We sell pool equipment through dealers, mostly to owners of private pools of up to 70 m². They want a cordless robotic pool cleaner that they drop in, lift out and empty themselves.

1. Volume: 20,000 a year. Factory cost: 260 euros or less, battery included.
2. It finds its own way over floor, walls and waterline, down to 3 m. It must cross the slope break into the deep end, up to 15 degrees, without grounding.
3. It cleans a floor for 4 hours on a charge, and passes over 70 m² at least five times in that time, because its path won't be exact.
4. At full power it draws at least 340 litres a minute through a clean filter.
5. It holds 3 litres of debris, 1.5 kg wet. It keeps back grains of 200 microns, and of 100 microns with a finer stage fitted. The owner empties it from above without tools; the grip for this carries 30 N.
6. Size: no more than 450 mm wide, 540 mm long and 300 mm high. Dry mass: no more than 10.5 kg.
7. One person lifts it from the water by one grip, which carries 150 N with the water still inside. The rest of the water drains by itself.
8. Submersible to IP68. Whatever must stay dry withstands 0.5 bar from outside. Everything lives in chlorinated or salt water and in the sun.
9. Never more than 30 V DC on board, because people may be in the pool.
10. With the machine open for emptying, a 12 mm test finger must not reach the pump's blades.
11. Charging must not require opening anything sealed. Dealers replace worn brushing and running parts with a screwdriver.

---

**Four hours from less than 30 volts**

The voltage limit fixes the battery first. Lithium-ion cells reach 4.2 V, so seven in series give 29.4 V when full; eight would give 33.6 V. Two rows of 21700 cells make a pack of 25.2 V and 8 Ah, or 202 Wh, at 1.1 kg. Using 90% of that for four hours leaves 45 W.

The pump takes most of it. At full speed its 70 W motor draws 3.3 A, or 83 W. With 8 W for travel and 8 W for electronics that makes 99 W, and four hours would need 440 Wh. Such a pack weighs 2.4 kg and takes my mass budget from 9.5 to 10.8 kg, over the limit. So the pump runs at 1,850 rpm on the floor and at 2,800 only where it needs the force. Power falls with the cube of speed, to about 24 W; I allow 29 W. The price is flow, which drops by a third on the floor.

**A hull that floods**

A dry body of 300 x 380 x 200 mm displaces 23 litres, and a 10 kg robot would float. So the hull floods and only one box stays dry: a cabin of about 232 x 138 x 94 mm with the battery, main board and both gearmotors. The pump motor stands in a turret on its cover. Two foam floats beside the pump displace 0.29 litres each and keep the robot upright as it sinks.

Half a bar puts 1.5 kN on the cabin's floor. It is 3 mm PC-ABS with ten ribs underneath, 7.5 mm deep. Taken as pinned at both ends, a rib sees roughly 40 MPa at its edge. That is pessimistic, since the walls hold its ends, but PC-ABS yields at some 55 MPa and creeps below that. So the floor has to be worked out with its ends held, and gets more ribs if it needs them. It will bend visibly in any case. I therefore hang each gearmotor from the side wall, clear of the floor. A 3 mm cord in a 2.3 mm groove is squeezed by 23% under 24 screws.

Water enters through a 180 x 30 mm slot under the basket, passes the mesh into the hull, and leaves upward through a 75 mm duct. At 380 l/min the jet leaves the pump at 1.6 m/s and pushes with 10 N. That force holds the robot on a wall. At a friction of 0.5 it carries 5 N, so the weight in water must stay below that; the floats are there to trim it.

**Tracks, and what they drive**

Four wheels would be cheaper. With axles 348.5 mm apart and the hull 16 mm up, they ground on a slope break of 10.5 degrees (tan 5.25° = 16/174). Tracks carry the robot over the edge: a skid on each side frame stands 1 mm above the teeth of the lower run, so frame and hull keep about 8 mm, even with the edge between two of the track's ribs. The tracks are TPU, moulded short so that they stretch onto the wheels without a tensioner.

The front wheel has 40 teeth of 11 mm pitch. At 30 rpm it travels at 0.22 m/s. I set 1.5 N m per wheel as rated and 3 N m as peak, which is 43 N of pull at a radius of 70 mm. A motor on the wheel's own axis won't fit: the front roller's axis is 52 mm away and its fins need 47. So the motor sits 41 mm further back, and a 13-tooth pinion drives a 54-tooth ring gear inside the wheel, 4.15 to 1. The peak then asks 0.72 N m of the gearmotor before losses. Rated 12 W at 126 rpm, it gives 0.91 at most, less what its gearbox loses. Gearbox and ring gear may lose a fifth between them; the maker's torque curve has to show that, or a stronger gearmotor goes in.

At peak the pinion's teeth carry 56 N. They overhang the outer bearing by 32 mm, and the bearings stand 14 mm apart, so the outer 6900 sees about 200 N, far below its static rating. The 10 mm wheel axle sees (43 x 24 + 56 x 11)/97 = 17 MPa. The moulded boss that holds it is the softer part, so ribs run from it to the frame's rim and screws.

For brushing I weigh a separate motor against gears. A motor means a fourth rotating shaft through the cabin wall, with bearings, seals and a bridge on the board. The cost aim decides it: the front rollers take their drive from the wheels through three gears, and the rear ones sit on the rear wheels. All turn at twice the front wheel's speed. The tips of the front fins run back at 0.30 m/s under a robot that travels forward at 0.22, so they slip over the floor and scrub it. They reach 2 mm below the tracks and bend, and their chevrons lead dirt from 262 mm of width toward the slot.

These gears and plain bushes run wet and unsealed. Only three shafts need dry bearings, and each has two lip seals with grease between.

**The basket and the grip**

The basket lifts straight out once the lid is open. Its walls have 180 micron mesh; its roof and a nested insert have 80 micron. With the insert in, about 3.5 litres remain. A silicone flap over the inlet chimney falls shut when the pump stops. Two thin lips seal the ways round the mesh: one on a silicone ring that is pushed over the slot's rim, one of TPE that is moulded onto the insert's upper edge.

The grip is a recess in the nose, 206 mm wide. The fingers rise 22 mm behind a blunt lip, and the robot hangs nose up. The shell is about 3.5 mm thick there instead of 2.5. Flaps in the hull's floor, held shut by suction, let the water out. The 150 N leave 57 N for water above the 93 N of the robot itself. A full hull holds more than those 5.8 litres, so it has to be lifted slowly. An owner in a hurry won't, and a grip that tears drops the robot on his feet: the shell's brow, the screws that hold the shell, and the nose and cabin through which most of them reach the chassis must carry the robot with its hull full, a load I still have to work out, and that will cost some mass. The model below doesn't have this yet, and I won't release it without it.

**Making it 20,000 times**

This volume pays for injection moulds. The large outer parts are ASA for the sun, with walls of about 2.5 mm and draft; only the upper shell is painted. Gears and wheels are acetal, which runs well in water. One core and one end serve all four rollers. Brush sleeves are soft TPE from moulds with four slides each. Bearing seats are bored after moulding, because their push fit is finer than a moulding holds. Shafts are turned and ground 316, the flaps' clamp strips stamped from it. Motors, battery, bearings, seals, camera, laser and sonars are bought.

Four sealed M12 plugs on the cabin cover serve the charging port, sensors, lights and keys. The charging plug is coded differently, so it can't be swapped. The port stands in a drained bay under the lid. Inside, the cover's leads loop beside the battery, so the cover can stand next to the tub while they are plugged in.

Assembly starts with the slot's ring and the flaps on the chassis. The cabin is built and closed as a unit, gets its impeller, duct and floats, and goes in from above. Nose and shell follow, then rollers and side frames, gears, wheels and tracks, and last the basket and lid.

**Against the brief**

1. Cost: not costed; parts and assembly have to be priced against the 260 euros before release. Geared rollers, shared roller parts, wet bushes and a single painted part serve it.
2. Slope break: met, with about 8 mm clear between the axles. Climbing, and the waterline, where the nose loses buoyancy: to be tested, once the weight in water is added up and the floats are sized to keep it below 5 N; the front fins stand 16 mm ahead of the tracks and meet the wall first. Navigation: to be tested.
3. Four hours: to be tested. It holds at 45 W with nothing to spare; at 50 W it would be 3.6 hours. If it draws more, or as the pack ages, the pump has to turn slower on the floor. Coverage: met on paper, since 0.22 m/s x 0.262 m x 4 h gives 830 m², nearly twelve passes before overlap and turns.
4. Flow: I expect about 380 l/min; to be tested.
5. Debris: met for volume, 3.5 litres, and for emptying without tools. The meshes are 180 and 80 microns, but the basket can rise 0.4 mm off its seat, and a bare insert would need 0.1 mm of play under the basket's roof, to which the floor's clasps add 0.15 mm. Grains of 200 microns would pass the first gap and those of 100 the second, so a soft lip closes each. Both lips are moulded 0.6 mm too high: 0.6 - 0.4 leaves 0.2 mm of squeeze at the slot when the basket has risen, and 0.6 - 0.15 leaves 0.45 mm at the insert. Those are nominal sizes: a moulded basket 168 mm high can vary by more than 0.2 mm, so the lips' height must still be set from the tolerances. Taken as bending strips of 2.5 MPa, they push with about 7 and 10 N. Whether they keep back every grain, and the lid's latch and those clasps hold against their push, is to be tested. The 1.5 kg weighs 15 N, which leaves 15 of the grip's 30 N for the basket itself. The full 30 N puts only 0.8 MPa on the polypropylene at each pin, but it also bends the basket's 2 mm roof and pulls on the floor's clasps: to be tested.
6. Size: met, 401 x 480 x 271 mm. Mass: 9.5 kg as a budget, without what the stronger grip will add; to be weighed.
7. Grip: not met yet; with a full hull it isn't safe, as said above. Holding 150 N, and draining: to be tested.
8. IP68 and 0.5 bar, which covers the 0.3 bar at 3 m: to be tested. The large outer parts are ASA for the sun; how long the PC-ABS grip and the acetal keys last in it is to be tested. Chlorine attacks acetal and salt can pit 316 in crevices, so life in both waters isn't shown until gears, wheels and shafts have run in them.
9. Voltage: met, 29.4 V.
10. Finger: met on the drawing; gaps are under 8 mm at the duct's outlet and 10 mm at most round its inlet. Where the gaps under and between the inlet's bars meet, the finger almost fits, but the pump's turret stops it 14 mm further in, well below the blades.
11. Charging: met; the owner opens the lid and peels a cap off a socket that is sealed by itself. Service: met with a screwdriver for sleeves, gears, wheels and tracks. Plain bushes are pressed in, so they are replaced together with their wheel or side frame. A new sleeve means taking off track, wheels, gears and a side frame. That is my trade for driving the rollers without their own motor. Tracks without a tensioner and wet bushes in sand will wear; their life is to be tested.

design.py (build123d, millimetres) builds the pieces and their assembly, and ends with product, the parts list, where each made piece names the folder of its shop programs. Part 1 of 4:

FILE: design.py
"""Cordless tracked pool cleaner. x across, y rearward from the front axle, z up from the tread of the tracks."""

import math
from functools import cache

from build123d import *


# ---------------------------------------------------------------- sizes: all mouldings
WALL = 2.5
DRAFT, LEAST_DRAFT = 1.0, 0.65
SEAM = 0.1  # the covers butt, so that the pump draws little water through their joints
RUN, PRESS = 0.25, 0.09  # running clearance of moulded pieces, and their grip on a pin
BOSS_D, PILOT_D, CLEAR_D = 7.5, 2.8, 3.9  # for 3.5 thread-forming screws
TAP_DEPTHS = (11, 14)  # thread and drill of the M4 holes in shafts
SMALL_BOSS_D, SMALL_PILOT_D, SMALL_CLEAR_D = 6.2, 2.3, 3.2  # for 2.9 thread-forming screws

# ---------------------------------------------------------------- sizes: tracks and wheels
TRACK_X, TRACK_W = 157, 42  # inner edge, width
TRACK_PITCH, TRACK_TEETH, TRACK_RIBS = 11, 94, 47
BAND, RIB_H, RIB_W, LUG_H = 3, 2.5, 6, 3.5
LUG_ROWS = (4, 19.2), (22.8, 33)  # two rows of inner teeth across the track, half a pitch out of step
FRONT_TEETH, REAR_TEETH = 40, 20
FRONT_R, REAR_R = (n * TRACK_PITCH / math.tau for n in (FRONT_TEETH, REAR_TEETH))  # pitch radii
RUN_LENGTH = 348.5  # straight run on the floor
TAKE_UP = 3  # the track is moulded so much shorter than its wheels stand apart: 0.6 % of stretch and 18 N in each run
SLOPE = math.degrees(math.atan((FRONT_R - REAR_R) / RUN_LENGTH))
SPAN = math.hypot(RUN_LENGTH, FRONT_R - REAR_R)
FRONT_AXLE = (0, FRONT_R + BAND / 2 + RIB_H)
REAR_AXLE = (RUN_LENGTH, REAR_R + BAND / 2 + RIB_H)
WHEEL_X, WHEEL_W = 160, 29
GUIDE_Z, GUIDE_W = 18, 3  # the wheels' rib, which runs between the track's rows of teeth
AXLE_D, AXLE_PLAY, AXLE_X, AXLE_L = 10, 0.05, 140, 47.5
WHEEL_BUSH, REAR_BUSH, ROLLER_BUSH = (10, 12, 6, 18, 1), (20, 23, 10, 30, 1.5), (12, 14, 9, 20, 1)  # bore, seat, its length, flange, its thickness
HUB_FROM, HUB_TO = -5, 26  # front wheel's hub, from the wheel's inner face
REAR_WEB, REAR_BUSH_X = 26, 184.2  # the rear wheel's web, from its inner face; the back of its bush's flange

# ---------------------------------------------------------------- sizes: gears
FACE, BACKLASH = 8, 0.25
DRIVE_MODULE, PINION_TEETH, RING_TEETH, DRIVE_SHIFT = 2, 13, 54, 0.35
ROLLER_MODULE, SUN_TEETH, IDLER_TEETH, ROLLER_TEETH = 1.5, 30, 17, 15
GEAR_X, PINION_X = 146.5, 159.8  # the roller's gears stand off the side frame, and leave room for the ribs that hold the front axle
MOTOR_AXIS = (DRIVE_MODULE * (RING_TEETH - PINION_TEETH) / 2, FRONT_AXLE[1])
IDLER_SLEEVE = (8, 10, 8)  # stainless, on the frame's pin
SHAFT_D, SHAFT_FLAT = 8, 7  # the seats of pinion and impeller, and their size over the flat

# ---------------------------------------------------------------- sizes: rollers
ROLLER_AXIS = (-43, 45)
BRUSH_R, REAR_BRUSH_R, SLEEVE_R = 47, 41, 31
SETTLE = BRUSH_R - ROLLER_AXIS[1]  # the fins reach so far below the tracks, and the floor bends them by as much
SLEEVE_FROM, SLEEVE_TO = 1, 131
FIN_ROWS, FIN, REAR_FIN = 20, (1.6, 1), (1.1, 0.8)  # thickness at root and tip: in 55 Shore A each sleeve presses with about 1 N
TAB, SLIT = 18.6, 1.5
KNEES, CHEVRON = (94, 84.7), 34  # the rows bend at these slits in turn, and climb by this angle to the middle
CORE_R, CORE_DRAFT, CORE_KEYS, CORE_VENTS = 28.5, 0.65, 4, (20.5, 6)
STRETCH = 0.6  # by which the cores stretch their sleeves, on the radius
DISC_R, STUB_AF = 34, 9
ROD_D, ROD_L = 6, 266

# ---------------------------------------------------------------- sizes: side frames and covers
FRAME_X, FRAME_DEPTH, FRAME_GROW = 137, 19.5, -2  # inner face, rim's height, outline off the track's pitch line
FRAME_SCREWS = [(22, 30), (88, 36), (88, 80), (190, 36), (190, 80), (292, 52)]  # (y, z)
CUP, CUP_PLAY = 9, 1  # depth and play of the cups on the chassis's bosses; the drive's nose places the frame
VISOR = [(137, 92), (117, 112), (137, 128)]  # (x, z) of the lip over the brush
VISOR_END = [(117, -58.5), (137, -51)]  # (x, y) of the line on which it meets the fascia
DIMPLE = [(139, 104), (153, 91), (153, 115)]
COVER_X, COVER_WALL, COVER_DEPTH = 200.5, 2.2, 9.5
DISHES = [(0, 55, 3), (SPAN, 19, 2.5)]  # place, radius, depth
TOWERS, TOWER_X = [(125, 30), (250, 18)], 178  # the cover's catches: place on the line of the axles, half spread
ARM_W, ARM_T, BARB = 12, 2.2, 0.75
AXLE_RING, BAFFLE = 27, (21, 61, 54, 101)  # radius of the ribs round the front axle; y and z of the rib round the drive shaft's slot
AXLE_RIBS = [(22.5, 119), (67.5, 67.6), (112.5, 66.3), (157.5, 66.3), (292.5, 46), (337.5, 90.5)]  # angle and reach of those that run on from it

# ---------------------------------------------------------------- sizes: the skin
# Each row is the left half of a closed curve, as corners (x, y, z) that the curve rounds off, from the nose to the tail.
BELT = [(40, -74, 150), (88, -74, 150), (103, -73, 150), (120, -66, 162), (147, -55.5, 180), (167, -28, 168), (171, 10, 160),
        (173, 140, 133), (171, 166, 126), (167, 184, 137), (161, 256, 179), (160, 272, 179), (156, 340, 175), (80, 348, 175)]  # where shell and hull meet
CREASE = [(40, -34, 218), (80, -34, 218), (96, -33, 218), (114, -32, 218), (136, -26, 217), (155, -3, 215), (161, 30, 208),
          (160, 134, 180), (158, 164, 173), (156, 186, 178), (152, 254, 198), (151, 272, 197), (149, 338, 194), (76, 344, 194)]
EAVES = [(36, -12, 240), (70, -12, 240), (86, -11, 240), (102, -9, 239), (124, -3, 238), (141, 16, 237), (145, 46, 236),
         (143, 130, 231), (143, 160, 229), (142, 188, 228), (141, 252, 223), (140, 272, 222), (138, 336, 218), (70, 340, 221)]
BROW = [(40, -71, 138), (88, -71, 138), (102, -70, 140), (119, -64, 155), (146, -54.5, 174), (166, -27, 164), (170, 10, 157),
        (172, 140, 129), (170, 168, 122), (162, 192, 129), (158, 260, 170), (158, 276, 171), (155, 339, 168), (80, 347, 168)]
WAIST = [(40, -60, 100), (88, -60, 100), (100, -59, 100), (116, -55, 102), (138, -48, 112), (153, -28, 142), (153, 10, 152),
         (155, 140, 125), (155, 170, 116), (155, 198, 110), (155, 262, 98), (154, 280, 94), (151, 336, 92), (78, 343, 92)]  # 1.7 clear of the tracks
CROWN = [(-30, 240, 238), (10, 248, 241), (60, 257, 242), (140, 250, 235), (230, 240, 228), (320, 229, 222), (365, 222, 217)]  # y, z in the middle, z at x = 140
FLOOR_Z, ROOF_Z = 16, 96  # underside of the hull, and over the front brush
HULL_X, HULL_DRAFT = 134.5, 0.7  # the hull's side between the tracks, at its floor
HULL_JOINT = [(-130, ROOF_Z), (150, ROOF_Z), (162, 200), (-130, 200)]  # (y, z) of the fascia's share of the hull
FRONT_TUNNEL = [(-130, 0), (8.5, 0), (6, 200), (-130, 200)]
REAR_TUNNEL = [(304, 0), (306, 62), (324, 84), (420, 86), (420, 0)]
ARCH = [(94, 137), (137, 92), (137, 80)]  # (x, z) of the recess under the brow
PANEL, PANEL_BEVEL = ((-58.5, 137), (-56, ROOF_Z)), 5  # (y, z) of the recess's back; the bevel under it
GILLS = [((157, 212, 119), (157.5, 268, 162)), ((156, 232, 114), (156.3, 296, 162)), ((155.4, 254, 109), (154.6, 304, 146))]  # ends of the ribs on the rear quarters
SCALLOP = [(122, 145, 1), (148, 142, 4), (169, 141, 7), (186, 146, 6), (201, 153, 4), (215, 162, 1)]  # y, z and width of the crescent over the belt's lowest corner
GRIP, GRIP_CORNER = [(103, 218), (78, 187)], 1.5  # (x, z) of the handle's opening; the radius in its top corners
GRIP_LIP = (-27, -24.6, 213.5)  # front, back and lower edge of the lip that hangs in it
BROW_EXTRA = 1.4  # the brow's back lies so much further in, for a wall of 3.5 where the robot is carried
GRIP_TOP, GRIP_BACK = 236, 2  # ceiling and back of the fingers' room, which rises behind the shell's brow
WINDOW_W, WINDOW_H, WINDOW_Z = 122, 27, 121.5
SONARS, SONAR_D = (26, 47.5), 19.5
CAMERA_X, LASER_X, RECEIVER_X = -14, -48, -39.5
LIGHT = (102, -69.5, 142.5), (144.5, -51.7, 168)  # ends of the left corner strip's face
LENS_L, LENS_W, LENS_H = 52, 4.6, 5.5
LIGHT_BOARD = (LENS_L + 1, 6.6, 1)
LED_BAR, LED_BAR_Z = (0, 24), 239.7
LID = [(62, 68.5), (141, 137), (170, 137), (170, 380)]
LID_SEAT = [(63, 65.5), (141.5, 136), (170, 136), (170, 380)]
HUMP = [(42, 68.7, 251), (71, 110, 246), (42, 163, 242)], [(28, 77, 269), (54, 108, 263), (27, 150, 254)]  # foot and top
RIDGE = [(40, 160, 238), (92, 192, 230), (88, 312, 222)], [(34, 170, 247.5), (72, 204, 245.5), (66, 276, 241.5)]
THUMB, THUMB_Y = (56, 9, 1), 238  # the hollow in each flank of the ridge
RAIL = [(92, 130), (101, 180), (108, 230), (114, 275), (119, 318)]  # (x, y) of the crease along each side of the lid
POCKET, POCKET_Z = [(101, 8), (80, 54)], 239.5  # the keys' recess on top
BAY_X, BAY_Y, BAY_END, BAY_Z = 55, 33.5, 66, 224  # the hinge's recess in it
KEY, KEY_W, KEY_L = (71, 33), 22, 14
HINGE, HINGE_D, KNUCKLE_X, HINGE_TOP = (57, 240), 4, 24, 253.5
PIN_HOLE, HINGE_LIP = 3.97, 247.5  # the hole that a pin's knurl bites into; the underside of the lip that stops the lid
KEY_Z, KEY_TRAVEL, SWITCH_Z = POCKET_Z - WALL, 1.2, 229
BROW_SCREW = (80, -64.5)
SWITCH_SCREWS, HINGE_SCREWS = [(0, -13), (0, 13)], [(x, 38.3) for x in (-35, -12, 12, 35)]
BLOCK_T, BLOCK_CHEEK, HOOK_X, HOOK_REACH = 2.3, 43, (38, 50), 2.5  # the hinge block's base and outer cheeks; its hooks under the bay's floor
FINGER_NOTCH = (50, 328, 209)  # width, front and floor, under the lid's rear edge
GRIP_SCREWS, GRIP_Z = [(x, GRIP_BACK + 9) for x in (-58, 0, 58)], 219
WELLS = [(102, 135, 145), (95, 320, 165)]  # the shell's screws: x, y and the height of their seats
PORT, PORT_D, TETHER = (-72, 125, 230), 16, 24  # charging port under the lid, its thread, and the reach of its cap's strap
PORT_BAY = (-89, -35, 95, 147)  # open to the duct's way in, so that it drains
LID_SCREWS, LID_SCREW_Z = [(47, 76), (47, 96)], 238
HOLD_DOWN, OUTLET_RIM = 80, 3.5  # x of the lid's posts over the basket; what the outlet leaves of the hump's top
GRILLE_SCREWS, GRILLE_Z, FUNNEL = [(-54, 108), (54, 108)], 247, 11
TRIM_STUDS = [(-40, 215), (40, 215), (-40, 258), (40, 258)]
LATCH_SCREWS, LATCH_Z = [(-11, 284), (11, 284)], 224.6
LATCH_W, LATCH_T, LATCH_DROP = 42, 1.5, 16
BEAD, LATCH_PRELOAD = 1.4, 0.2  # how far the bead lies under the rim, and how far the rim keeps it bent
FASCIA_SCREWS = [(-80, -6.5), (0, -6.5), (80, -6.5)]
POD_SCREWS, POD_SEAT = [(-29.5, 0), (6, 0)], -14.6
CHASSIS_GATES = [(60, 120), (112, 285)]  # pips under the floor, on which the mould is fed

# ---------------------------------------------------------------- sizes: cabin and pump
CABIN, CABIN_R, CABIN_WALL = (113, 15, 147), 8, 3  # half width, front and back of its room
CABIN_Z, SEAL_Z, FLANGE, COVER_LIP = 30, 118, 16.5, 8  # its floor, the plane of the seal, the flange's width, the depth of the cover's lip
CORD_D, CORD_OUT, GROOVE = 3, 4, (4, 2.3)  # the seal, how far outside the room it lies, and its groove
SIDE_ROWS, RAISED = (-124.5, 124.5), 9  # the cover's screws along its sides, and how much higher those over the drives sit
CABIN_SCREWS = [(x, y) for x in range(-90, 91, 30) for y in (5.5, 156.5)] + [(x, y) for x in SIDE_ROWS for y in (10, 72, 112, 152)]
RAISED_SCREWS = [(x, MOTOR_AXIS[0]) for x in SIDE_ROWS]
CABIN_FEET = [(-70, 30), (70, 30), (-100, 108), (100, 108)]
MOTOR_X, MOTOR_D, MOTOR_L, MOTOR_PCD = 96, 36, 82, 28  # planetary gearmotor: its face, size and screws
MOTOR_SHAFT, MOTOR_PILOT = (6, 4, 15), 20  # diameter, size across its two flats, length
BRACKET_D, BRACKET_FLANGE, BRACKET_KEY = 39, (115.5, 118.5), 4  # the motor's cup, the faces of its flange, and the keys that keep it from turning
HOUSING_X, HOUSING_FLANGE, HOUSING_D, HOUSING_RING, NOSE_D = 125, 3, 28, 44, 24  # face and thickness of its flange; its body, spigot and nose
BOSS_OUT, HOUSING_SCREWS = 53, [(x, y) for x in (-21, 21) for y in (-21, 21)]  # the tub's boss for it
BEARING_X, SEAL_X, NOSE_END = (114.5, 128.5), (137.5, 142.5), 148
FORK_X, FORK, COLLAR = 103, (4.2, 9), 12  # the drive shaft's inner end, width and depth of its slot; its collar between the bearings
SHAFT_END, PINION_HUB, FLAT_L = PINION_X + 2, 10, 12.5
DRIVE_BEARING, DRIVE_SEAL, PUMP_BEARING, PUMP_SEAL = (10, 22, 6), (10, 18, 5), (8, 22, 7), (8, 16, 5)  # ball bearings 6900 and 608, and the lip seals
TIGHT, PUMP_TIGHT, EASED = 0.01, 0.005, 0.05  # the drive shafts (m5) and the pump's (k5) over their bearings' bores, and under them where a ring has to pass
SEAT_D, SEAT_STOCK = 22.01, 0.2  # the outer rings' push fit is bored after moulding; the stock on its radius
BATTERY, BATTERY_Y, BATTERY_PAD = (152, 72, 45), 107, (16, 56, 5)  # 7S2P of 21700 cells
CLAMP_Z, CLAMP_SEAT, CLAMP_SCREWS, PAD_X = 78.3, 43, [(x, y) for x in (-84, 84) for y in (84, 130)], 58
BOARD, BOARD_Z, BOARD_HOLES = (150, 66, 1.6), 88, [(x, y) for x in (-70, 70) for y in (-28, 28)]
SOCKETS = {"battery": (16, -27), "vision": (-14, -27), "pod": (-25.8, -27), "left motor": (40, -27), "right motor": (-40, -27), "pump": (27, 27),
           "charge": (-61, 5), "lights": (65, -12), "keys": (65, 5), "probe": (-60, 22)}  # on the main board
VISION, VISION_AT, VISION_HOLES = 38, (0, 38.5, 108), [(-16, -16), (16, 16)]
PUMP_Y, DUCT_D = 112, 75
PUMP_D, PUMP_Z, PUMP_EAR = 57, (106, 158), 37  # brushless motor: its size, ends and ears' radius
PUMP_BEARING_Z, PUMP_SEAL_Z, NECK_Z = 159, (174, 180.5), 186
IMPELLER_Z, IMPELLER_H, HUB_D, TIP_GAP = 187, 20, 24, 1
BLADES, BLADE_ANGLE, BLADE_PITCH = 3, 72, (56, 39)  # pitch at the trailing and at the leading edge
BLADE_T = {0: (0.8, 0.6), 0.05: (1.2, 0.85), 0.25: (2.1, 1.05), 0.5: (2.6, 1.2), 0.75: (2.2, 1.1), 0.95: (1.3, 0.85), 1: (0.8, 0.6)}  # thickness at root and tip, by share of the chord
PUMP_SHAFT_END, PUMP_FLAT_L = 203, 8.5
DUCT_Z, DUCT_SEAT, DUCT_LEGS, VANES = (174, 244.5), 133, [(x, y) for x in (-52, 52) for y in (-26, 26)], 5
CABLE_D = 4  # of the cables that lie in the water
GUARD_RINGS, GUARD_BARS = (20.5, 29), 28
ENTRIES, PLUG_H = [(x, 34) for x in (-92, -57, 57, 92)], 40  # sealed M12 sockets for charging port, sensor pod, corner lights and keys
PROBE = (-57, 112)  # the water probe, beside the pump's inlet
ENTRY_RING, ENTRY_SEAT = (12, 1.5), (16.2, 1.15)  # their O-rings, and the recesses for them
FLOOR_RIBS, COVER_RIBS = (9, 27, 45, 61, 86), [(10, 82, 9.5), (25, 93, 9.5), (40, 150, 9.5), (74, 150, 14)]  # x; x, rear end, height
FLOAT, FLOAT_AT, FLOAT_PEG, PEG_D = (35, 92, 104), (102, 106), 76, 8

# ---------------------------------------------------------------- sizes: basket and flaps
BASKET, BASKET_Y, BASKET_Z, BASKET_DRAFT, BASKET_R = (222, 126, 168), 233, 32, 2, 12
BASKET_WALL, FINE_INSET, BASKET_RIM = 2, 3.5, 10
MESH, MESH_X, MESH_Z = (96, 132, 0.3), 49, 90  # a panel, and where the middles of the panels lie
PANE, ROOF_PANE, BAR = (41, 59), (41, 45), 5
CATCH_W, CATCH_Z, CATCH_X, CLASP = 14, (15, 21), 112.9, (24, 32)  # the frame's barbs; width and height of the floor's clasps
SLOT, CHIMNEY = (180, 30), 30
RIM_DROP, LIP_FOOT, LIP_BITE, LIP_LEAN = 4, 1.2, 0.6, 30  # the rims under the soft lips end so far short; the lips' foot, how much too high they are moulded, their angle
HANDLE_X, HANDLE_L, HANDLE_PIVOT, LUG_T = 55, 46, 5, 5
STRIP, STRIP_HOLES = (172, 9, 1.5), (-76, 0, 76)
RUBBER, NIP, FLAP_EDGE = 2, 0.4, 5  # the flaps' sheet, how far the strips press into it, and its edge behind the screws
COLLAR_D, FLAP_HOLE = 5.9, 6.3  # the strips are screwed down on collars that pass through the rubber
DRAINS, SKIRT_Y, INLET = (52, 275), 261, -23  # where their clamp strips lie; the last from the basket's middle
DRAIN_FLAP, INLET_FLAP, SKIRT, SKIRT_TABS = (176, 27), (190, 42), (200, 13), 10


# ================================================================ features that the pieces share
def lean(height, draft=DRAFT):
    """How far a drafted face moves in over that height."""
    return abs(height) * math.tan(math.radians(draft))


def polar(radius, angle):
    return radius * math.cos(math.radians(angle)), radius * math.sin(math.radians(angle))


def both(*points):
    """The points, and their mirror images across the middle plane."""
    return [(way * x, *rest) for x, *rest in points for way in (1, -1)]


def across(half):
    """A closed outline from its right half."""
    return [*half, *((-x, *rest) for x, *rest in reversed(half) if x)]


def inset(points, by):
    """An outline moved inward in plan; heights stay."""
    flat = [Vector(p[0], p[1]) for p in points]
    way = math.copysign(1, sum(a.cross(b).Z for a, b in zip(flat, flat[1:] + flat[:1])))
    moved = []
    for k, point in enumerate(points):
        a, b = ((q - p).normalized() for p, q in ((flat[k - 1], flat[k]), (flat[k], flat[(k + 1) % len(flat)])))
        step = Vector(-a.Y - b.Y, a.X + b.X) * (way * by / (1 + a.dot(b)))
        moved.append((point[0] + step.X, point[1] + step.Y, *point[2:]))
    return moved


def outline(points, z, radius=0):
    """A level wire through the points, with rounded corners."""
    corners = [(x, y, z) for x, y in points]
    wire = Wire.make_polygon(corners)
    return Face(wire).fillet_2d(radius, wire.vertices()).outer_wire() if radius > 0 else wire


def rectangle(x0, x1, y0, y1):
    return [(x0, y0), (x1, y0), (x1, y1), (x0, y1)]


def centred(width, depth):
    return rectangle(-width / 2, width / 2, -depth / 2, depth / 2)


def hexagon(flats):
    return [polar(flats / math.sqrt(3), 60 * k) for k in range(6)]


class Turned(BasePartObject):
    """A profile of (radius, z) revolved about the z axis."""

    def __init__(self, *profile, mode=Mode.ADD):
        section = Face(Wire.make_polygon([(r, 0, z) for r, z in profile]))
        super().__init__(Solid.revolve(section, 360, Axis.Z), mode=mode)


class Post(Turned):
    """A round boss or core pin: d across at its root, and narrower by the draft at its tip."""

    def __init__(self, d, root, tip, draft=DRAFT, mode=Mode.ADD):
        super().__init__((0, root), (d / 2, root), (d / 2 - lean(tip - root, draft), tip), (0, tip), mode=mode)


class Bore(Turned):
    """A hole from its mouth to its floor, with a lead-in."""

    def __init__(self, d, mouth, floor, lead=0.0, draft=0.0):
        way = math.copysign(lead, floor - mouth)
        chamfer = [(d / 2 + lead, mouth), (d / 2, mouth + way)] if lead else [(d / 2, mouth)]
        super().__init__((0, mouth), *chamfer, (d / 2 - lean(floor - mouth, draft), floor), (0, floor), mode=Mode.SUBTRACT)


class Pilot(Bore):
    """The cored hole for a thread-forming screw."""

    def __init__(self, mouth, floor, d=PILOT_D):
        super().__init__(d, mouth, floor, lead=0.3, draft=LEAST_DRAFT)


class Boss(Turned):
    """A screw boss from its root to its tip; d is its size at the tip."""

    def __init__(self, root, tip, d=BOSS_D, mode=Mode.ADD):
        super().__init__((0, root), (d / 2 + lean(tip - root, LEAST_DRAFT), root), (d / 2, tip), (0, tip), mode=mode)


class Pad(BasePartObject):
    """An outline raised from root to tip with draft: a rib, a wall or, subtracted, a pocket."""

    def __init__(self, points, root, tip, radius=0, draft=DRAFT, mode=Mode.ADD):
        by = lean(tip - root, draft)
        ends = [outline(points, root, radius), outline(inset(points, by), tip, radius and max(radius - by, 0.3))]
        solid = Solid.make_loft(ends, ruled=True) if draft else Solid.extrude(Face(ends[0]), (0, 0, tip - root))
        super().__init__(solid, mode=mode)


class Teeth(BaseSketchObject):
    """An involute gear's outline, 20 degrees, with a tooth on the x axis. room: the teeth are the gaps of a ring gear."""

    def __init__(self, module, teeth, shift=0.0, room=False, mode=Mode.ADD):
        pitch, pressure = module * teeth / 2, math.radians(20)
        base, involute = pitch * math.cos(pressure), lambda a: math.tan(a) - a
        tip, root = (pitch + module * (shift + k) for k in ((1.25, -0.8) if room else (1, -1.25)))
        thick = module * (math.pi / 2 + 2 * shift * math.tan(pressure)) + BACKLASH / 2 * (1 if room else -1)
        half = lambda r: math.degrees(thick / 2 / pitch + involute(pressure) - involute(math.acos(min(base / r, 1))))
        foot, edges = max(root, base), []
        for k in range(teeth):
            at = lambda r, way, step=0: polar(r, (k + step) * 360 / teeth + way * half(r))
            edges += [Edge.make_three_point_arc(*(at(r, way) for r in (foot, 0.6 * foot + 0.4 * tip, tip))) for way in (-1, 1)]
            edges += [Edge.make_line(at(tip, -1), at(tip, 1)), Edge.make_line(at(root, 1), at(root, -1, 1))]
            edges += [Edge.make_line(at(root, way), at(foot, way)) for way in (-1, 1) if foot > root]
        face = Face(Wire(edges))
        super().__init__(face if face.normal_at().Z > 0 else -face, mode=mode)


def teardrop(grow, z, short=0):
    """The track's pitch line, grown by that much, about the line of the two axles; short: as moulded."""
    big, small, angle = FRONT_R + grow, REAR_R + grow, math.degrees(math.acos((FRONT_R - REAR_R) / (SPAN - short)))
    front, rear = short / 2, SPAN - short / 2
    a, b = ([Vector(*polar(r, way * angle), z) + Vector(x, 0) for way in (1, -1)] for r, x in ((big, front), (small, rear)))
    return Wire([Edge.make_three_point_arc(a[0], (front - big, 0, z), a[1]), Edge.make_line(a[1], b[1]),
                 Edge.make_three_point_arc(b[1], (rear + small, 0, z), b[0]), Edge.make_line(b[0], a[0])])


def along_track(count):
    """Places at even steps on the pitch line as moulded, from the front apex; x of each points outward."""
    span = SPAN - TAKE_UP
    slope = math.asin((FRONT_R - REAR_R) / span)
    big, length, small = FRONT_R * (math.pi / 2 + slope), span * math.cos(slope), REAR_R * (math.pi / 2 - slope)
    half, places = big + length + small, []
    for k in range(count):
        run = 2 * half * k / count
        way, run = (1, run) if run <= half else (-1, 2 * half - run)
        share = min(max(run - big, 0) / length, 1)
        angle = 180 - math.degrees(min(run, big) / FRONT_R + max(run - big - length, 0) / REAR_R)
        x, y = polar(FRONT_R + (REAR_R - FRONT_R) * share, angle)
        places.append(Location((x + TAKE_UP / 2 + span * share, way * y, 0), way * angle))
    return places


def side(way, x, axis, turn=0.0):
    """The place of a piece whose z points out of the left (1) or right (-1) side, on an axis (y, z)."""
    return Plane((way * x, *axis), x_dir=(0, 1, 0), z_dir=(way, 0, 0)).location * Rot(0, 0, way * turn)


# ================================================================ tracks, wheels and gears; z of each points outward
def lug_row(k, start, end):
    """The track's inboard (0) or outboard (1) teeth, between two heights."""
    with BuildPart() as lug:
        Pad([(-1, -2.5), (-1, 2.5), (-BAND / 2 - LUG_H, 1.6), (-BAND / 2 - LUG_H, -1.6)], start, end, draft=0)
    return [place * lug.part for place in along_track(2 * TRACK_TEETH)[1 - k::2]]


def make_track():
    """TPU of 90 Shore A: the drive's peak pull of 43 N lengthens a run by 5 mm, less than the wheels have taken up."""
    with BuildPart() as track:
        extrude(Face(teardrop(BAND / 2, 0, TAKE_UP), [teardrop(-BAND / 2, 0, TAKE_UP)]), TRACK_W, dir=(0, 0, 1))
        with BuildPart(mode=Mode.PRIVATE) as rib:
            with BuildSketch():
                with Locations((BAND / 2 + RIB_H / 2 - 0.4, 0)):
                    Trapezoid(RIB_W + 1, RIB_H + 0.8, 70, rotation=-90)
                fillet(vertices().group_by(Axis.X)[-1], 1.2)
            extrude(amount=TRACK_W)
            with BuildSketch(Plane.XZ):
                Polygon((BAND / 2 + 0.8, TRACK_W), (BAND / 2 + RIB_H, TRACK_W - 2), (BAND / 2 + RIB_H + 1, TRACK_W + 1), align=None)
            extrude(amount=RIB_W, both=True, mode=Mode.SUBTRACT)
        with Locations(*along_track(TRACK_RIBS)):
            add(rib.part)
        for k, (start, end) in enumerate(LUG_ROWS):
            add(lug_row(k, start, end))
    return track.part


def sprocket_rim(radius, teeth, web):
    """A wheel's rim: a rib that guides the track both ways, and a tooth between each two of the track's. web: where the 3 mm web begins."""
    tip, root = radius - BAND / 2, radius - BAND / 2 - LUG_H - 0.4
    low, high, inner = GUIDE_Z - GUIDE_W / 2, GUIDE_Z + GUIDE_W / 2, root - WALL - 0.3
    tooth = [(root - 1.5, -2.5), (tip - 0.1, -1.7), (tip - 0.1, 1.7), (root - 1.5, 2.5)]
    with BuildPart() as rim:
        Turned((inner + lean(web, LEAST_DRAFT), 0), (root - 0.2, 0), (root, low), (tip, low + 0.5), (tip, high - 0.5), (root, high), (root - 0.15, WHEEL_W),
               (inner + lean(WHEEL_W - web - 3, LEAST_DRAFT), WHEEL_W), (inner, web + 1.5))
        for k, end in enumerate((1, WHEEL_W - 1)):
            with PolarLocations(0, teeth, k * 180 / teeth):
                Pad(tooth, GUIDE_Z, end, draft=0.6)
    return rim.part


def make_front_wheel():
    """Spoked sprocket with the ring gear of the drive and the sun gear of the roller."""
    sun_z = HUB_FROM - FACE
    ring = DRIVE_MODULE * (RING_TEETH / 2 + DRIVE_SHIFT + 1.25) + WALL
    drum = ROLLER_MODULE * (SUN_TEETH / 2 + 1) + 0.3
    with BuildPart() as wheel:
        with BuildSketch(Plane.XY.offset(sun_z)):
            Teeth(ROLLER_MODULE, SUN_TEETH)
        extrude(amount=FACE)
        Post(36, sun_z, HUB_FROM, mode=Mode.SUBTRACT)
        Turned((0, HUB_FROM), (drum, HUB_FROM), (drum + 0.3, 9), (ring - 0.15, 9), (FRONT_R - 7, 9), (FRONT_R - 7, 12), (drum - 2.3, 12),
               (drum - 2.7, HUB_FROM + 3), (9.3, HUB_FROM + 3), (8.8, HUB_TO), (0, HUB_TO))
        with BuildPart():
            Post(2 * ring, 9, 1)
            with BuildSketch(Plane.XY.offset(1)):
                Teeth(DRIVE_MODULE, RING_TEETH, DRIVE_SHIFT, room=True)
            extrude(amount=FACE, mode=Mode.SUBTRACT)
        add(sprocket_rim(FRONT_R, FRONT_TEETH, 9))
        with PolarLocations(0, 4, 45):  # windows between the four spokes
            Pad([(29, -9), (44, -24), (51, 0), (44, 24), (29, 9)], 12, 9, radius=5, mode=Mode.SUBTRACT)
        with PolarLocations(0, 4):
            Pad(rectangle(8, drum - 1.5, -1.2, 1.2), HUB_FROM + 2, 12, draft=0.6)
            Pad(rectangle(drum - 1.9, FRONT_R - 7, -1.1, 1.1), 11, 20)
        _, seat, length, *_ = WHEEL_BUSH
        Bore(seat, HUB_FROM, HUB_FROM + length, lead=0.4)
        Bore(seat, HUB_TO, HUB_TO - length, lead=0.4)
        Bore(seat - 0.5, HUB_TO, HUB_FROM, draft=0.5)
    return wheel.part


def make_rear_wheel():
    """Small sprocket, a cup over the side frame's boss. Its spindle runs in a bush under the track's middle, and sits on the rear roller's hexagon."""
    foot, hub = GEAR_X - WHEEL_X, (REAR_BUSH[0] - 0.2) / 2
    seat, journal = foot + FACE + 3, REAR_WEB - 8
    with BuildPart() as wheel:
        Turned((0, foot), (7.4, foot), (7.6, seat - 4), (hub - 0.4, seat - 1), (hub, journal), (hub, REAR_WEB), (REAR_R - 7, REAR_WEB), (REAR_R - 7, WHEEL_W),
               (hub - 2.3, WHEEL_W), (hub - 2.9, seat), (0, seat))
        add(sprocket_rim(REAR_R, REAR_TEETH, REAR_WEB))
        Pad(hexagon(STUB_AF + 0.25), foot, foot + FACE, draft=LEAST_DRAFT, mode=Mode.SUBTRACT)
        Bore(CLEAR_D, seat, foot)
    return wheel.part


def make_wheel_cap():
    """Keeps the front wheel on its axle."""
    with BuildPart() as cap:
        Turned((2.25, 0), (21, 0), (21, 1.5), (20, WALL), (2.25, WALL))
        Turned((18.8, 0), (19, -3), (20.8, -3), (21, 0))
    return cap.part


def make_wheel_axle():
    """Tapped M4 at both ends."""
    with BuildPart() as axle:
        Post(AXLE_D - AXLE_PLAY, 0, AXLE_L, draft=0)
        chamfer(edges().filter_by(GeomType.CIRCLE), 0.5)
        add(tapped(0, 1), mode=Mode.SUBTRACT)
        add(tapped(AXLE_L, -1), mode=Mode.SUBTRACT)
    return axle.part


def tapped(mouth, way):
    """A blind M4 hole on the axis, with the drill's point."""
    d, drill, (thread, depth) = 4, 3.3, TAP_DEPTHS
    with BuildPart() as hole:
        Turned(*((r, mouth + way * z) for r, z in ((0, 0), (d / 2, 0), (d / 2, thread), (drill / 2, thread), (drill / 2, depth), (0, depth + 0.3 * drill))))
    return hole.part


def flatted_hole(root, tip):
    """The room for an 8 mm shaft with its flat on +x; it closes on the shaft at its floor."""
    ease = lean(tip - root, LEAST_DRAFT)
    with BuildPart() as hole:
        Post(SHAFT_D + 2 * ease, root, tip, draft=LEAST_DRAFT)
        Pad(rectangle(-SHAFT_D, SHAFT_FLAT - SHAFT_D / 2 + ease, -SHAFT_D, SHAFT_D), root, tip, draft=LEAST_DRAFT, mode=Mode.INTERSECT)
    return hole.part


def make_drive_pinion():
    """Sits on the drive shaft's flat, under a central screw."""
    with BuildPart() as pinion:
        with BuildSketch():
            Teeth(DRIVE_MODULE, PINION_TEETH, DRIVE_SHIFT)
        extrude(amount=FACE)
        Post(14.5, 0, -PINION_HUB)
        Turned((7, FACE), (7.1, 2.5), (8.6, 2.5), (8.7, FACE), mode=Mode.SUBTRACT)
        Post(10, FACE, 4.5, mode=Mode.SUBTRACT)
        add(flatted_hole(-PINION_HUB, 2), mode=Mode.SUBTRACT)
        Bore(4.5, FACE, 0)
    return pinion.part


def make_idler_gear():
    """Between the sun gear and the roller gear."""
    with BuildPart() as gear:
        with BuildSketch():
            Teeth(ROLLER_MODULE, IDLER_TEETH)
        extrude(amount=FACE)
        Turned((7, FACE), (7.1, 3), (8.6, 3), (8.7, FACE), mode=Mode.SUBTRACT)
        Bore(16, FACE, FACE - 0.6)
        Bore(IDLER_SLEEVE[1] + RUN, 0, FACE, lead=0.4)
    return gear.part


def make_roller_gear():
    """Sits on the front roller's hexagon."""
    with BuildPart() as gear:
        with BuildSketch():
            Teeth(ROLLER_MODULE, ROLLER_TEETH)
        extrude(amount=FACE)
        Post(15, FACE, FACE + 2)
        Pad(hexagon(STUB_AF + 0.25), 0, FACE, draft=LEAST_DRAFT, mode=Mode.SUBTRACT)
        Bore(CLEAR_D, FACE + 2, FACE)
    return gear.part


# ================================================================ rollers; z runs outward from the robot's middle
def core_radius(z):
    return CORE_R - lean(SLEEVE_TO - z, CORE_DRAFT)


def core_outside(grow=0.0):
    """The roller core's tapered drum with its drive keys."""
    with BuildPart() as drum:
        Turned((0, SLEEVE_FROM), *((core_radius(z) + grow, z) for z in (SLEEVE_FROM, SLEEVE_TO)), (0, SLEEVE_TO))
        with PolarLocations(0, CORE_KEYS):
            Pad(rectangle(CORE_R - 5, CORE_R + 1 + grow / 2, -2.5 - grow / 10, 2.5 + grow / 10), SLEEVE_TO, SLEEVE_FROM + 20, draft=CORE_DRAFT)
    return drum.part


def make_roller_core():
    """A cup whose floor runs on the rod; the roller end's dogs sit in the notches of its mouth."""
    with BuildPart() as core:
        add(core_outside())
        floor = SLEEVE_FROM + WALL
        Turned((5.5, floor), (core_radius(floor) - WALL, floor), (CORE_R - WALL, SLEEVE_TO - 0.5), (CORE_R - WALL + 0.5, SLEEVE_TO), (0, SLEEVE_TO),
               (0, 12), (5.3, 12), mode=Mode.SUBTRACT)
        Post(14, SLEEVE_FROM, 0.2)
        Bore(ROD_D + 0.45, 0.2, 12, lead=0.5, draft=LEAST_DRAFT)
        with PolarLocations(CORE_VENTS[0], 4):  # the air leaves here when the robot is sunk
            Bore(CORE_VENTS[1], floor, SLEEVE_FROM, draft=DRAFT)
        with PolarLocations(0, 2, 45):
            Pad(rectangle(CORE_R - 5, CORE_R + 2, -4.2, 4.2), SLEEVE_TO, SLEEVE_TO - 6, mode=Mode.SUBTRACT)
    return core.part


def make_roller_end():
    """The disc beside the brush, with its plug, journal and hexagon; z = 0 is its inner face."""
    plug, shoulder, journal = CORE_R - WALL, GEAR_X - SLEEVE_TO, (ROLLER_BUSH[0] - 0.2) / 2
    with BuildPart() as end:
        Turned((0, -8), (5.3, -8), (5.5, 0), (plug - 2.2, 0), (plug - 2, -8), (plug - 0.5, -8), (plug - 0.03, -7), (plug + 0.03, 0), (DISC_R, 0), (DISC_R, 2), (DISC_R - 1, 3),
               (8, 3), (7.8, 5), (journal + 0.04, 5), (journal, shoulder - 6.5), (journal, shoulder - 0.4), (journal - 0.4, shoulder), (0, shoulder))
        Pad(hexagon(STUB_AF + 0.1), shoulder, shoulder + FACE, draft=LEAST_DRAFT)
        with PolarLocations(0, 2, 45):
            Pad(rectangle(plug - 1.5, CORE_R - 0.5, -4, 4), 0, -5.5)
        Bore(ROD_D + 0.4, -8, ROD_L / 2 - SLEEVE_TO + 0.5, lead=0.5, draft=LEAST_DRAFT)
        Pilot(shoulder + FACE, 5)
    return end.part


def make_roller_rod():
    """Keeps two rollers in line, trapped between their ends."""
    with BuildPart() as rod:
        Cylinder(ROD_D / 2, ROD_L)
        chamfer(edges().filter_by(GeomType.CIRCLE), 0.5)
    return rod.part


def fin_row(tip, thick, climb, first, knee):
    """One row of flat tabs, whose tips follow the chevron; first is where its first slit lies."""
    slits = [z for k in range(8) if (z := SLEEVE_FROM + first + k * TAB) < SLEEVE_TO - 5]
    section = Face(Wire.make_polygon([(SLEEVE_R - 0.8, -thick[0] / 2), (tip, -thick[1] / 2), (tip, thick[1] / 2), (SLEEVE_R - 0.8, thick[0] / 2)]))
    turn, tabs = lambda z: -climb * max(1 - z / knee, 0), []
    for low, high in zip([SLEEVE_FROM + 0.3, *(z + SLIT / 2 for z in slits)], [*(z - SLIT / 2 for z in slits), SLEEVE_TO - 0.3]):
        slant, middle = math.atan2(tip * math.radians(turn(high) - turn(low)), high - low), (low + high) / 2
        length = (high - low) / math.cos(slant)
        tabs.append(Location((0, 0, middle), turn(middle)) * Rot(-math.degrees(slant), 0, 0) * Solid.extrude(Pos(0, 0, -length / 2) * section, (0, 0, length)))
    return tabs


def sleeve(tip, thick, climb):
    with BuildPart() as brush:
        Post(2 * SLEEVE_R, SLEEVE_FROM, SLEEVE_TO, draft=0)
        add(core_outside(-STRETCH), mode=Mode.SUBTRACT)
        rows = [fin_row(tip, thick, climb, first, knee) for first, knee in zip((TAB, TAB / 2), KNEES)]
        add([Rot(0, 0, (k + 0.5) * 360 / FIN_ROWS) * tab for k in range(FIN_ROWS) for tab in rows[k % 2]], clean=False)
    return brush.part


@cache
def make_left_sleeve():
    return sleeve(BRUSH_R, FIN, CHEVRON)


def make_right_sleeve():
    with BuildPart() as brush:
        add(mirror(make_left_sleeve(), Plane.XZ, mode=Mode.PRIVATE), clean=False)
    return brush.part


def make_rear_sleeve():
    """Straight, shorter fins."""
    return sleeve(REAR_BRUSH_R, REAR_FIN, 0)


# ================================================================ side frames and covers; x is the robot's y, y its z
TRACK_LINE = Location((*FRONT_AXLE, 0), -SLOPE)


def idler_axis():
    """Where the idler meshes with both the sun gear and the roller gear."""
    sun, roller = (ROLLER_MODULE * (IDLER_TEETH + n) / 2 for n in (SUN_TEETH, ROLLER_TEETH))
    line = Vector(ROLLER_AXIS) - Vector(FRONT_AXLE)
    off = math.degrees(math.acos((line.length**2 + sun**2 - roller**2) / (2 * line.length * sun)))
    return tuple(Vector(FRONT_AXLE) + line.normalized().rotate(Axis.Z, off) * sun)[:2]


def frame_body(wall, floor):
    """The side frame's outline, drafted from its rim; it is cut short below to clear the pool floor."""
    with BuildPart() as body:
        add(Solid.make_loft([TRACK_LINE * teardrop(FRAME_GROW - wall - lean(FRAME_DEPTH - z), z) for z in (floor, FRAME_DEPTH)], ruled=True))
        Pad(inset([(-90, 14), (60, 14), (72, 10), (310, 10), (322, 14), (400, 14), (400, 160), (-90, 160)], wall), FRAME_DEPTH, floor, mode=Mode.INTERSECT)
    return body.part


def from_front(points, back=0):
    """An outline in the robot's (x, z), drawn from far ahead back to y = back, in the side frame's coordinates."""
    return Solid.extrude(Face(Wire.make_polygon([(-120, z, x - FRAME_X) for x, z in points])), (120 + back, 0, 0))


def dimple():
    """The triangular dent in the front of the gear housing."""
    with BuildPart() as dent:
        add(from_front(DIMPLE))
        with Locations(FRONT_AXLE):
            Post(2 * (FRONT_R + FRAME_GROW - 1.2), -5, FRAME_DEPTH, draft=0, mode=Mode.SUBTRACT)
    return dent.part


@cache
def side_frame():
    radius, shoulder, tower = FRONT_R + FRAME_GROW - lean(FRAME_DEPTH), GEAR_X - FRAME_X - 0.3, TOWER_X - FRAME_X
    with BuildPart() as frame:
        add(frame_body(0, 0))
        add(frame_body(WALL, WALL), mode=Mode.SUBTRACT)
        with BuildPart():
            with Locations(FRONT_AXLE):
                Turned((radius - 2.8, 0), (radius - 2.4, -19.5), (radius - lean(19.5), -19.5), (radius, 0))
            add(from_front(VISOR), mode=Mode.INTERSECT)
            end = [(y, 0, x - FRAME_X) for x, y in (*VISOR_END, (FRAME_X, 10), (VISOR_END[0][0], 10))]
            add(Solid.extrude(Face(Wire.make_polygon(end)), (0, 200, 0)), mode=Mode.SUBTRACT)
        Pad(rectangle(85, 298, 10, 10 + WALL), FRAME_DEPTH, 50, draft=0.5)  # skid over the track's lower run
        with Locations(FRONT_AXLE):
            Turned((AXLE_RING - 2.2, WALL), (AXLE_RING, WALL), (AXLE_RING - 0.05, shoulder), (AXLE_RING - 2.15, shoulder))
            with PolarLocations(0, 8, 22.5):
                Pad(rectangle(6, AXLE_RING - 1, -1.1, 1.1), WALL, shoulder - 0.2)
                Pad(rectangle(6, 16.5, -1.1, 1.1), WALL, shoulder + 6.8)
            for angle, reach in AXLE_RIBS:
                with Locations(Rot(0, 0, angle)):
                    Pad(rectangle(AXLE_RING - 1.5, reach, -1.1, 1.1), WALL, FRAME_DEPTH - WALL)
            mouth = WHEEL_X + HUB_FROM - 1.3 - FRAME_X
            Post(AXLE_D + 6, WALL, mouth)
            Bore(AXLE_D - AXLE_PLAY, mouth, mouth - 9.5, lead=0.5)  # a push fit, which closes on the axle toward its floor
            Bore(AXLE_D - AXLE_PLAY, mouth - 9.5, AXLE_X - FRAME_X, draft=LEAST_DRAFT)
            Bore(4.5, 0, FRAME_DEPTH)
        with Locations(idler_axis()):
            pin, end = (IDLER_SLEEVE[0] - 0.1) / 2, shoulder + IDLER_SLEEVE[2] - 0.2
            Post(13, WALL, shoulder)
            Turned((0, shoulder), (pin, shoulder), (pin, end - 0.4), (pin - 0.4, end), (0, end))
            Bore(8, 0, shoulder - WALL, draft=DRAFT)
            Pilot(end, shoulder - WALL)
        with Locations(REAR_AXLE):  # the boss that carries the rear wheel's bush out to the track's middle
            (_, seat, length, *_), top = REAR_BUSH, REAR_BUSH_X - FRAME_X
            Boss(WALL, top, seat + 4.6)
            for angle, reach in ((0, 31.4), (60, 31.4), (120, 33.6), (180, 30), (240, 27.5), (300, 27.5)):
                with Locations(Rot(0, 0, angle)):
                    Pad(rectangle(seat / 2 + 1, reach, -1.1, 1.1), WALL, FRAME_DEPTH - 1)
            Bore(seat, top, top - length - 0.5, lead=0.5)
            Bore(seat - 0.6, top, shoulder - ROLLER_BUSH[4], draft=0.6)
            Turned((9.3, 0), (11.7, 0), (11.6, shoulder - 4), (9.4, shoulder - 4), mode=Mode.SUBTRACT)  # cores out the foot round the roller's bush
        with Locations(ROLLER_AXIS):
            Post(ROLLER_BUSH[3], WALL, shoulder - ROLLER_BUSH[4])
        with Locations(ROLLER_AXIS, REAR_AXLE):
            Bore(ROLLER_BUSH[1], shoulder - ROLLER_BUSH[4], 0, lead=0.4)
            Bore(ROLLER_BUSH[1] + 0.2, 0, 4, draft=DRAFT)
        with BuildPart():  # narrows the gap to the chassis, so that the pump draws little water here
            Pad(rectangle(*BAFFLE), 0, -1.3, radius=3)
            Pad(inset(rectangle(*BAFFLE), 2), -1.3, 0, radius=1, mode=Mode.SUBTRACT)
        with Locations(MOTOR_AXIS):  # sits on the drive's nose, and so holds the centres of pinion and ring gear
            Post(NOSE_D + 6.4, WALL, 8)
            Bore(NOSE_D + 0.15, 0, 8, lead=0.8, draft=0.5)
        with Locations(*FRAME_SCREWS):
            Post(BOSS_D + CUP_PLAY + 5, WALL, CUP + WALL)
            Post(BOSS_D + CUP_PLAY + 0.3, 0, CUP, mode=Mode.SUBTRACT)
            Bore(3.5 + CUP_PLAY, CUP + WALL, CUP)
        for x, top in ((165, 105.5), (215, 95), (275, 83)):  # stiffening ribs
            Pad(rectangle(x - 0.9, x + 0.9, 11.5, top + 2.5), WALL, 14)
        for place, spread in TOWERS:
            with Locations(TRACK_LINE * Pos(place, 0)):
                Pad(centred(ARM_W + 10, 2 * spread + 13), WALL, tower, radius=4)
                Pad(centred(ARM_W + 5, 2 * spread + 8), 0, tower - WALL, radius=2, mode=Mode.SUBTRACT)
                with Locations((0, spread - 1.8), (0, 1.8 - spread)):
                    Pad(centred(ARM_W + 0.2, 3.6), tower, tower - WALL, draft=0, mode=Mode.SUBTRACT)
    return frame.part


@cache
def make_left_side_frame():
    with BuildPart() as frame:
        add(side_frame())
        add(dimple(), mode=Mode.SUBTRACT)
    return frame.part


def make_right_side_frame():
    with BuildPart() as frame:
        add(mirror(make_left_side_frame(), Plane.XZ, mode=Mode.PRIVATE))
    return frame.part


def dish(radius, depth, lower=0.0):
    ball = (radius**2 + depth**2) / (2 * depth)
    with BuildPart() as bowl:
        with BuildSketch(Plane.XZ):
            with Locations((0, ball - depth)):
                Circle(ball + lower)
            Polygon((0, -10), (radius + 0.8, -10), (radius + 1, 2), (0, 2), align=None, mode=Mode.INTERSECT)
        revolve()
    return bowl.part

@cache
def side_cover(barbs=True):
    seat, catch = TOWER_X - COVER_X, TOWER_X - COVER_X - WALL
    with BuildPart() as cover:
        add(Solid.make_loft([teardrop(grow, z, TAKE_UP) for grow, z in ((-2.7, -COVER_DEPTH), (-2.9, -3), (-10, 0))], ruled=True))
        with BuildPart(mode=Mode.SUBTRACT):
            add(Solid.make_loft([teardrop(grow, z, TAKE_UP) for grow, z in ((-4.7, -COVER_DEPTH), (-4.9, -4.6), (-10.5, -COVER_WALL))], ruled=True))
            for place, radius, depth in DISHES:
                add(Pos(place, 0) * dish(radius, depth, COVER_WALL), mode=Mode.SUBTRACT)
        for place, radius, depth in DISHES:
            add(Pos(place, 0) * dish(radius, depth), mode=Mode.SUBTRACT)
        for place, spread in TOWERS:  # a rib that bears on the frame's tower, between two snap arms whose ramps let go at a hand's pull
            with Locations((place, 0)):
                Pad(centred(1.7, 2 * spread - 12), -COVER_WALL, seat, draft=0.5)
                for way in (1, -1):
                    Pad(rectangle(-ARM_W / 2, ARM_W / 2, way * (spread - ARM_T), way * spread), -COVER_WALL, catch - 4, draft=0.5)
                    Pad(rectangle(-4.9, 4.9, way * (spread - 1), way * (spread + BARB + 0.3)), -COVER_WALL, -COVER_DEPTH - 0.2)
                    if barbs:
                        face = spread - lean(catch + COVER_WALL, 0.5)
                        hook = [(-4.5, way * y, z) for y, z in ((face - 0.5, catch + 0.45), (spread + BARB, catch - 0.55), (spread + BARB, catch - 0.9), (face - 0.5, catch - 3.7))]
                        add(Solid.extrude(Face(Wire.make_polygon(hook)), (9, 0, 0)))
    return cover.part


def make_side_cover():
    return side_cover()


# ================================================================ the skin, in the robot's own coordinates
def ring(points):
    """The arcs of a smooth closed curve that rounds off these corners."""
    corners = [Vector(p) for p in points]
    return [Edge.make_bezier((corners[k - 1] + p) / 2, p, (p + corners[(k + 1) % len(corners)]) / 2) for k, p in enumerate(corners)]


def skin(*rows):
    """A solid ruled from row to row; the first and the last are level."""
    rings = [ring(points) for points in rows]
    bands = [Face.make_surface_from_curves(a, b) for low, high in zip(rings, rings[1:]) for a, b in zip(low, high)]
    return Solid(Shell([Face(Wire(rings[0])), *bands, Face(Wire(rings[-1]))]))


def row(half, by=0.0, rise=0.0):
    """A whole row, moved in and up."""
    return [(x, y, z + rise) for x, y, z in inset(across(half), by)]


def level(points, z):
    return [(x, y, z) for x, y, _ in points]


def beyond(first, second, share):
    """The row that carries the face from the first to the second on by that share."""
    return [tuple(b + (b - a) * share for a, b in zip(p, q)) for p, q in zip(first, second)]


def sideways(points, x0=-220, x1=220):
    """An outline in (y, z), drawn across the robot."""
    return Solid.extrude(Face(Wire.make_polygon([(x0, y, z) for y, z in points])), (x1 - x0, 0, 0))


def lengthways(points, y0, y1, radius=0, draft=0):
    """An outline in (x, z), drawn along the robot from y0."""
    with BuildPart() as prism:
        Pad(points, -y0, -y1, radius, draft)
    return Plane.XZ.location * prism.part


@cache
def crown(lower=0.0):
    """All that lies under the robot's crowned top."""
    sections = []
    for y, middle, edge in CROWN:
        side = middle - (middle - edge) * (180 / 140) ** 2 - lower
        arc = Edge.make_bezier((-180, y, side), (0, y, 2 * (middle - lower) - side), (180, y, side))
        sections.append(Face(Wire([arc, *Wire.make_polygon([(180, y, side), (180, y, 60), (-180, y, 60), (-180, y, side)], close=False).edges()])).outer_wire())
    return Solid.make_loft(sections)


def above_crown(lower=0.0):
    return Solid.make_box(350, 380, 120, Plane((-175, -25, 180))) - crown(lower)


@cache
def shell_outside():
    stub = row(BELT, 8)
    shoulder = row(EAVES, 9, 7)
    return skin(level(stub, 100), stub, row(BELT), row(CREASE), row(EAVES), shoulder, level(row(EAVES, 10), 270)) - above_crown()


@cache
def shell_room(wall=WALL):
    thicker = lambda half: [(x, y + BROW_EXTRA * (y < 0), z) for x, y, z in half]
    crease, eaves = row(thicker(CREASE), 1.15 * wall, -0.2 * wall), thicker(EAVES)
    skirt = beyond(crease, row(BELT, 1.1 * wall), 0.08)
    room = skin(level(skirt, 90), skirt, crease, row(eaves, 0.9 * wall, -0.7 * wall), row(eaves, 9 + 0.7 * wall, 7 - 0.9 * wall), level(row(eaves, 11 + wall), 270))
    return room - above_crown(wall)


def hull_body(wall):
    """The lower body down to its floor; with a wall, the room in it."""
    rise = 0.75 * wall
    rows = [level(row(WAIST, wall + 3), FLOOR_Z + wall), row(WAIST, wall, rise), row(BROW, wall, rise)]
    if wall:
        lip = beyond(rows[-1], row(BELT, wall, -SEAM), 0.6)
        return skin(*rows, lip, level(lip, 220))
    return skin(*rows, row(BELT, 0, -SEAM), row(BELT, 8, -SEAM), level(row(BELT, 8), 200))


def track_pockets(wall):
    """What the side frames take out of the hull."""
    gap = FRAME_GROW + 0.5 + wall
    with BuildPart() as pocket:
        ends = [Plane.YZ.offset(x).location * TRACK_LINE * teardrop(gap + (x - FRAME_X) * math.tan(math.radians(LEAST_DRAFT)), 0) for x in (100, 200)]
        add(Solid.make_loft(ends, ruled=True))
        add(sideways([(-FRONT_R - gap, -10), (420, -10), (420, REAR_AXLE[1]), (-FRONT_R - gap, FRONT_AXLE[1] - 20)], 100, 200))
        foot = HULL_X - wall - lean(FLOOR_Z + 20, HULL_DRAFT)
        add(lengthways([(foot, -20), (210, -20), (210, 200), (foot + lean(220, HULL_DRAFT), 200)], -150, 450), mode=Mode.INTERSECT)
    return [pocket.part, mirror(pocket.part, Plane.YZ, mode=Mode.PRIVATE)]


@cache
def hull(wall=0.0):
    return hull_body(wall).cut(*track_pockets(wall), sideways(inset(REAR_TUNNEL, -wall)))


def panel_y(z):
    (y0, z0), (y1, z1) = PANEL
    return y0 + (y1 - y0) * (z - z0) / (z1 - z0)


def recess(wall):
    """The recess under the brow, in which the sensor window stands."""
    with BuildPart() as cut:
        add(lengthways(inset(across(ARCH), -wall), -100, -40, radius=4 + wall))
        knee = ROOF_Z + PANEL_BEVEL + 0.4 * wall
        back = [(panel_y(knee) + wall + 11, knee - 11), (panel_y(knee) + wall, knee), (panel_y(150) + wall, 150)]
        add(sideways([(-110, knee - 11), *back, (-110, 150)]), mode=Mode.INTERSECT)
    return cut.part


def rise(foot, top, wall=0.0):
    """A faceted rise on the lid, with soft corners; with a wall, the room under it."""
    (_, y0, z0), (_, y1, z1) = top[0], top[-1]
    low = [(x, y, foot[0][2] + (foot[-1][2] - foot[0][2]) * (y - foot[0][1]) / (foot[-1][1] - foot[0][1]) - 0.6 * wall) for x, y, _ in inset(across(foot), 0.9 * wall)]
    high = [(x, y, z0 + (z1 - z0) * (y - y0) / (y1 - y0) - wall) for x, y, _ in inset(across(top), 0.4 * wall)]
    wires = [Wire.make_polygon(points) for points in (low, high)]
    return Solid.make_loft([Face(wire).fillet_2d(7 - wall / 2, wire.vertices()).outer_wire() for wire in wires], ruled=True)


# ================================================================ shell, lid and what they carry
def plan(points, z0=180, z1=290, radius=0):
    """An outline drawn upright."""
    with BuildPart() as prism:
        Pad(points, z0, z1, radius, draft=0)
    return prism.part


def crown_z(x, y):
    return max(point.Z for point, _ in crown().find_intersection_points(Axis((x, y, 300), (0, 0, -1))))


def top_recesses(wall):
    """The keys' pocket, the hinge's bay, the port's bay, the finger notch and the lid's seat; with a wall, their backs."""
    with BuildPart() as pocket:
        Pad(inset(across(POCKET), -wall - 1), 259, POCKET_Z - wall, radius=9 + wall, draft=4)
        Pad(inset(rectangle(-BAY_X, BAY_X, BAY_Y, 72), -wall - 1), 259, BAY_Z - wall, radius=3 + wall, draft=2)
        Pad(inset(rectangle(-64.5, 64.5, 48, 72.5), -wall), 259, HINGE_TOP - WALL - SEAM - wall, radius=1.5 + wall, draft=3)  # for the top fitting's ears
        Pad(inset(rectangle(*PORT_BAY), -wall), 256, PORT[2] - wall, radius=10 + wall, draft=2)
        width, front, floor = FINGER_NOTCH
        Pad(inset(rectangle(-width / 2, width / 2, front, 360), -wall), 240, floor - wall, radius=6 + wall, draft=3)
    return pocket.part, plan(inset(across(LID_SEAT), -wall)) - crown(WALL + SEAM + wall)


def well(seat, top):
    """A screw's tube that hangs down to its seat, and the room in it."""
    flare = lean(top - seat, LEAST_DRAFT)
    with BuildPart() as tube:
        Turned((0, seat), (BOSS_D / 2 + 0.2, seat), (BOSS_D / 2 + 0.5, seat - 2), (6.3, seat - 2), (6.4 + flare, top), (0, top))
    with BuildPart() as room:
        Turned((0, seat - 1), (CLEAR_D / 2, seat - 1), (CLEAR_D / 2, seat + WALL), (4.4, seat + WALL), (4.55 + flare, top + 12), (0, top + 12))
    return tube.part, room.part


def grip_opening():
    """The handle's opening: pointed at the top, round below."""
    mouth = Face(Wire.make_polygon([(x, -90, z) for x, z in across(GRIP)]))
    mouth = mouth.fillet_2d(GRIP_CORNER, mouth.vertices().group_by(Axis.Z)[-1])
    return Solid.extrude(mouth.fillet_2d(14, mouth.vertices().group_by(Axis.Z)[0]), (0, 90 + GRIP_LIP[0] - 0.3, 0))


def grip_lip():
    """Hangs from the brow, gives the fingers a blunt edge to hook behind, and runs on past the opening's corners into the cheeks."""
    front, back, low = GRIP_LIP
    section = [(front + 0.7, low), (back - 0.7, low), (back - 0.2, low + 0.8), (back, low + 14), (front, low + 14), (front + 0.2, low + 0.8)]
    return sideways(section)


def scallop():
    """The shallow crescent in the shell's left side."""
    sections = []
    for y, z, width in SCALLOP:
        skin_x = lambda height: max(point.X for point, _ in shell_outside().find_intersection_points(Axis((200, y, height), (-1, 0, 0))))
        low, high = z - 0.8 * width, z + 2 * width
        sections.append(Wire.make_polygon([(skin_x(z) + 0.15 - width / 7, y, z), (skin_x(high) + 0.3, y, high), (skin_x(z) + 5, y, z), (skin_x(low) + 0.3, y, low)]))
    return Solid.make_loft(sections)
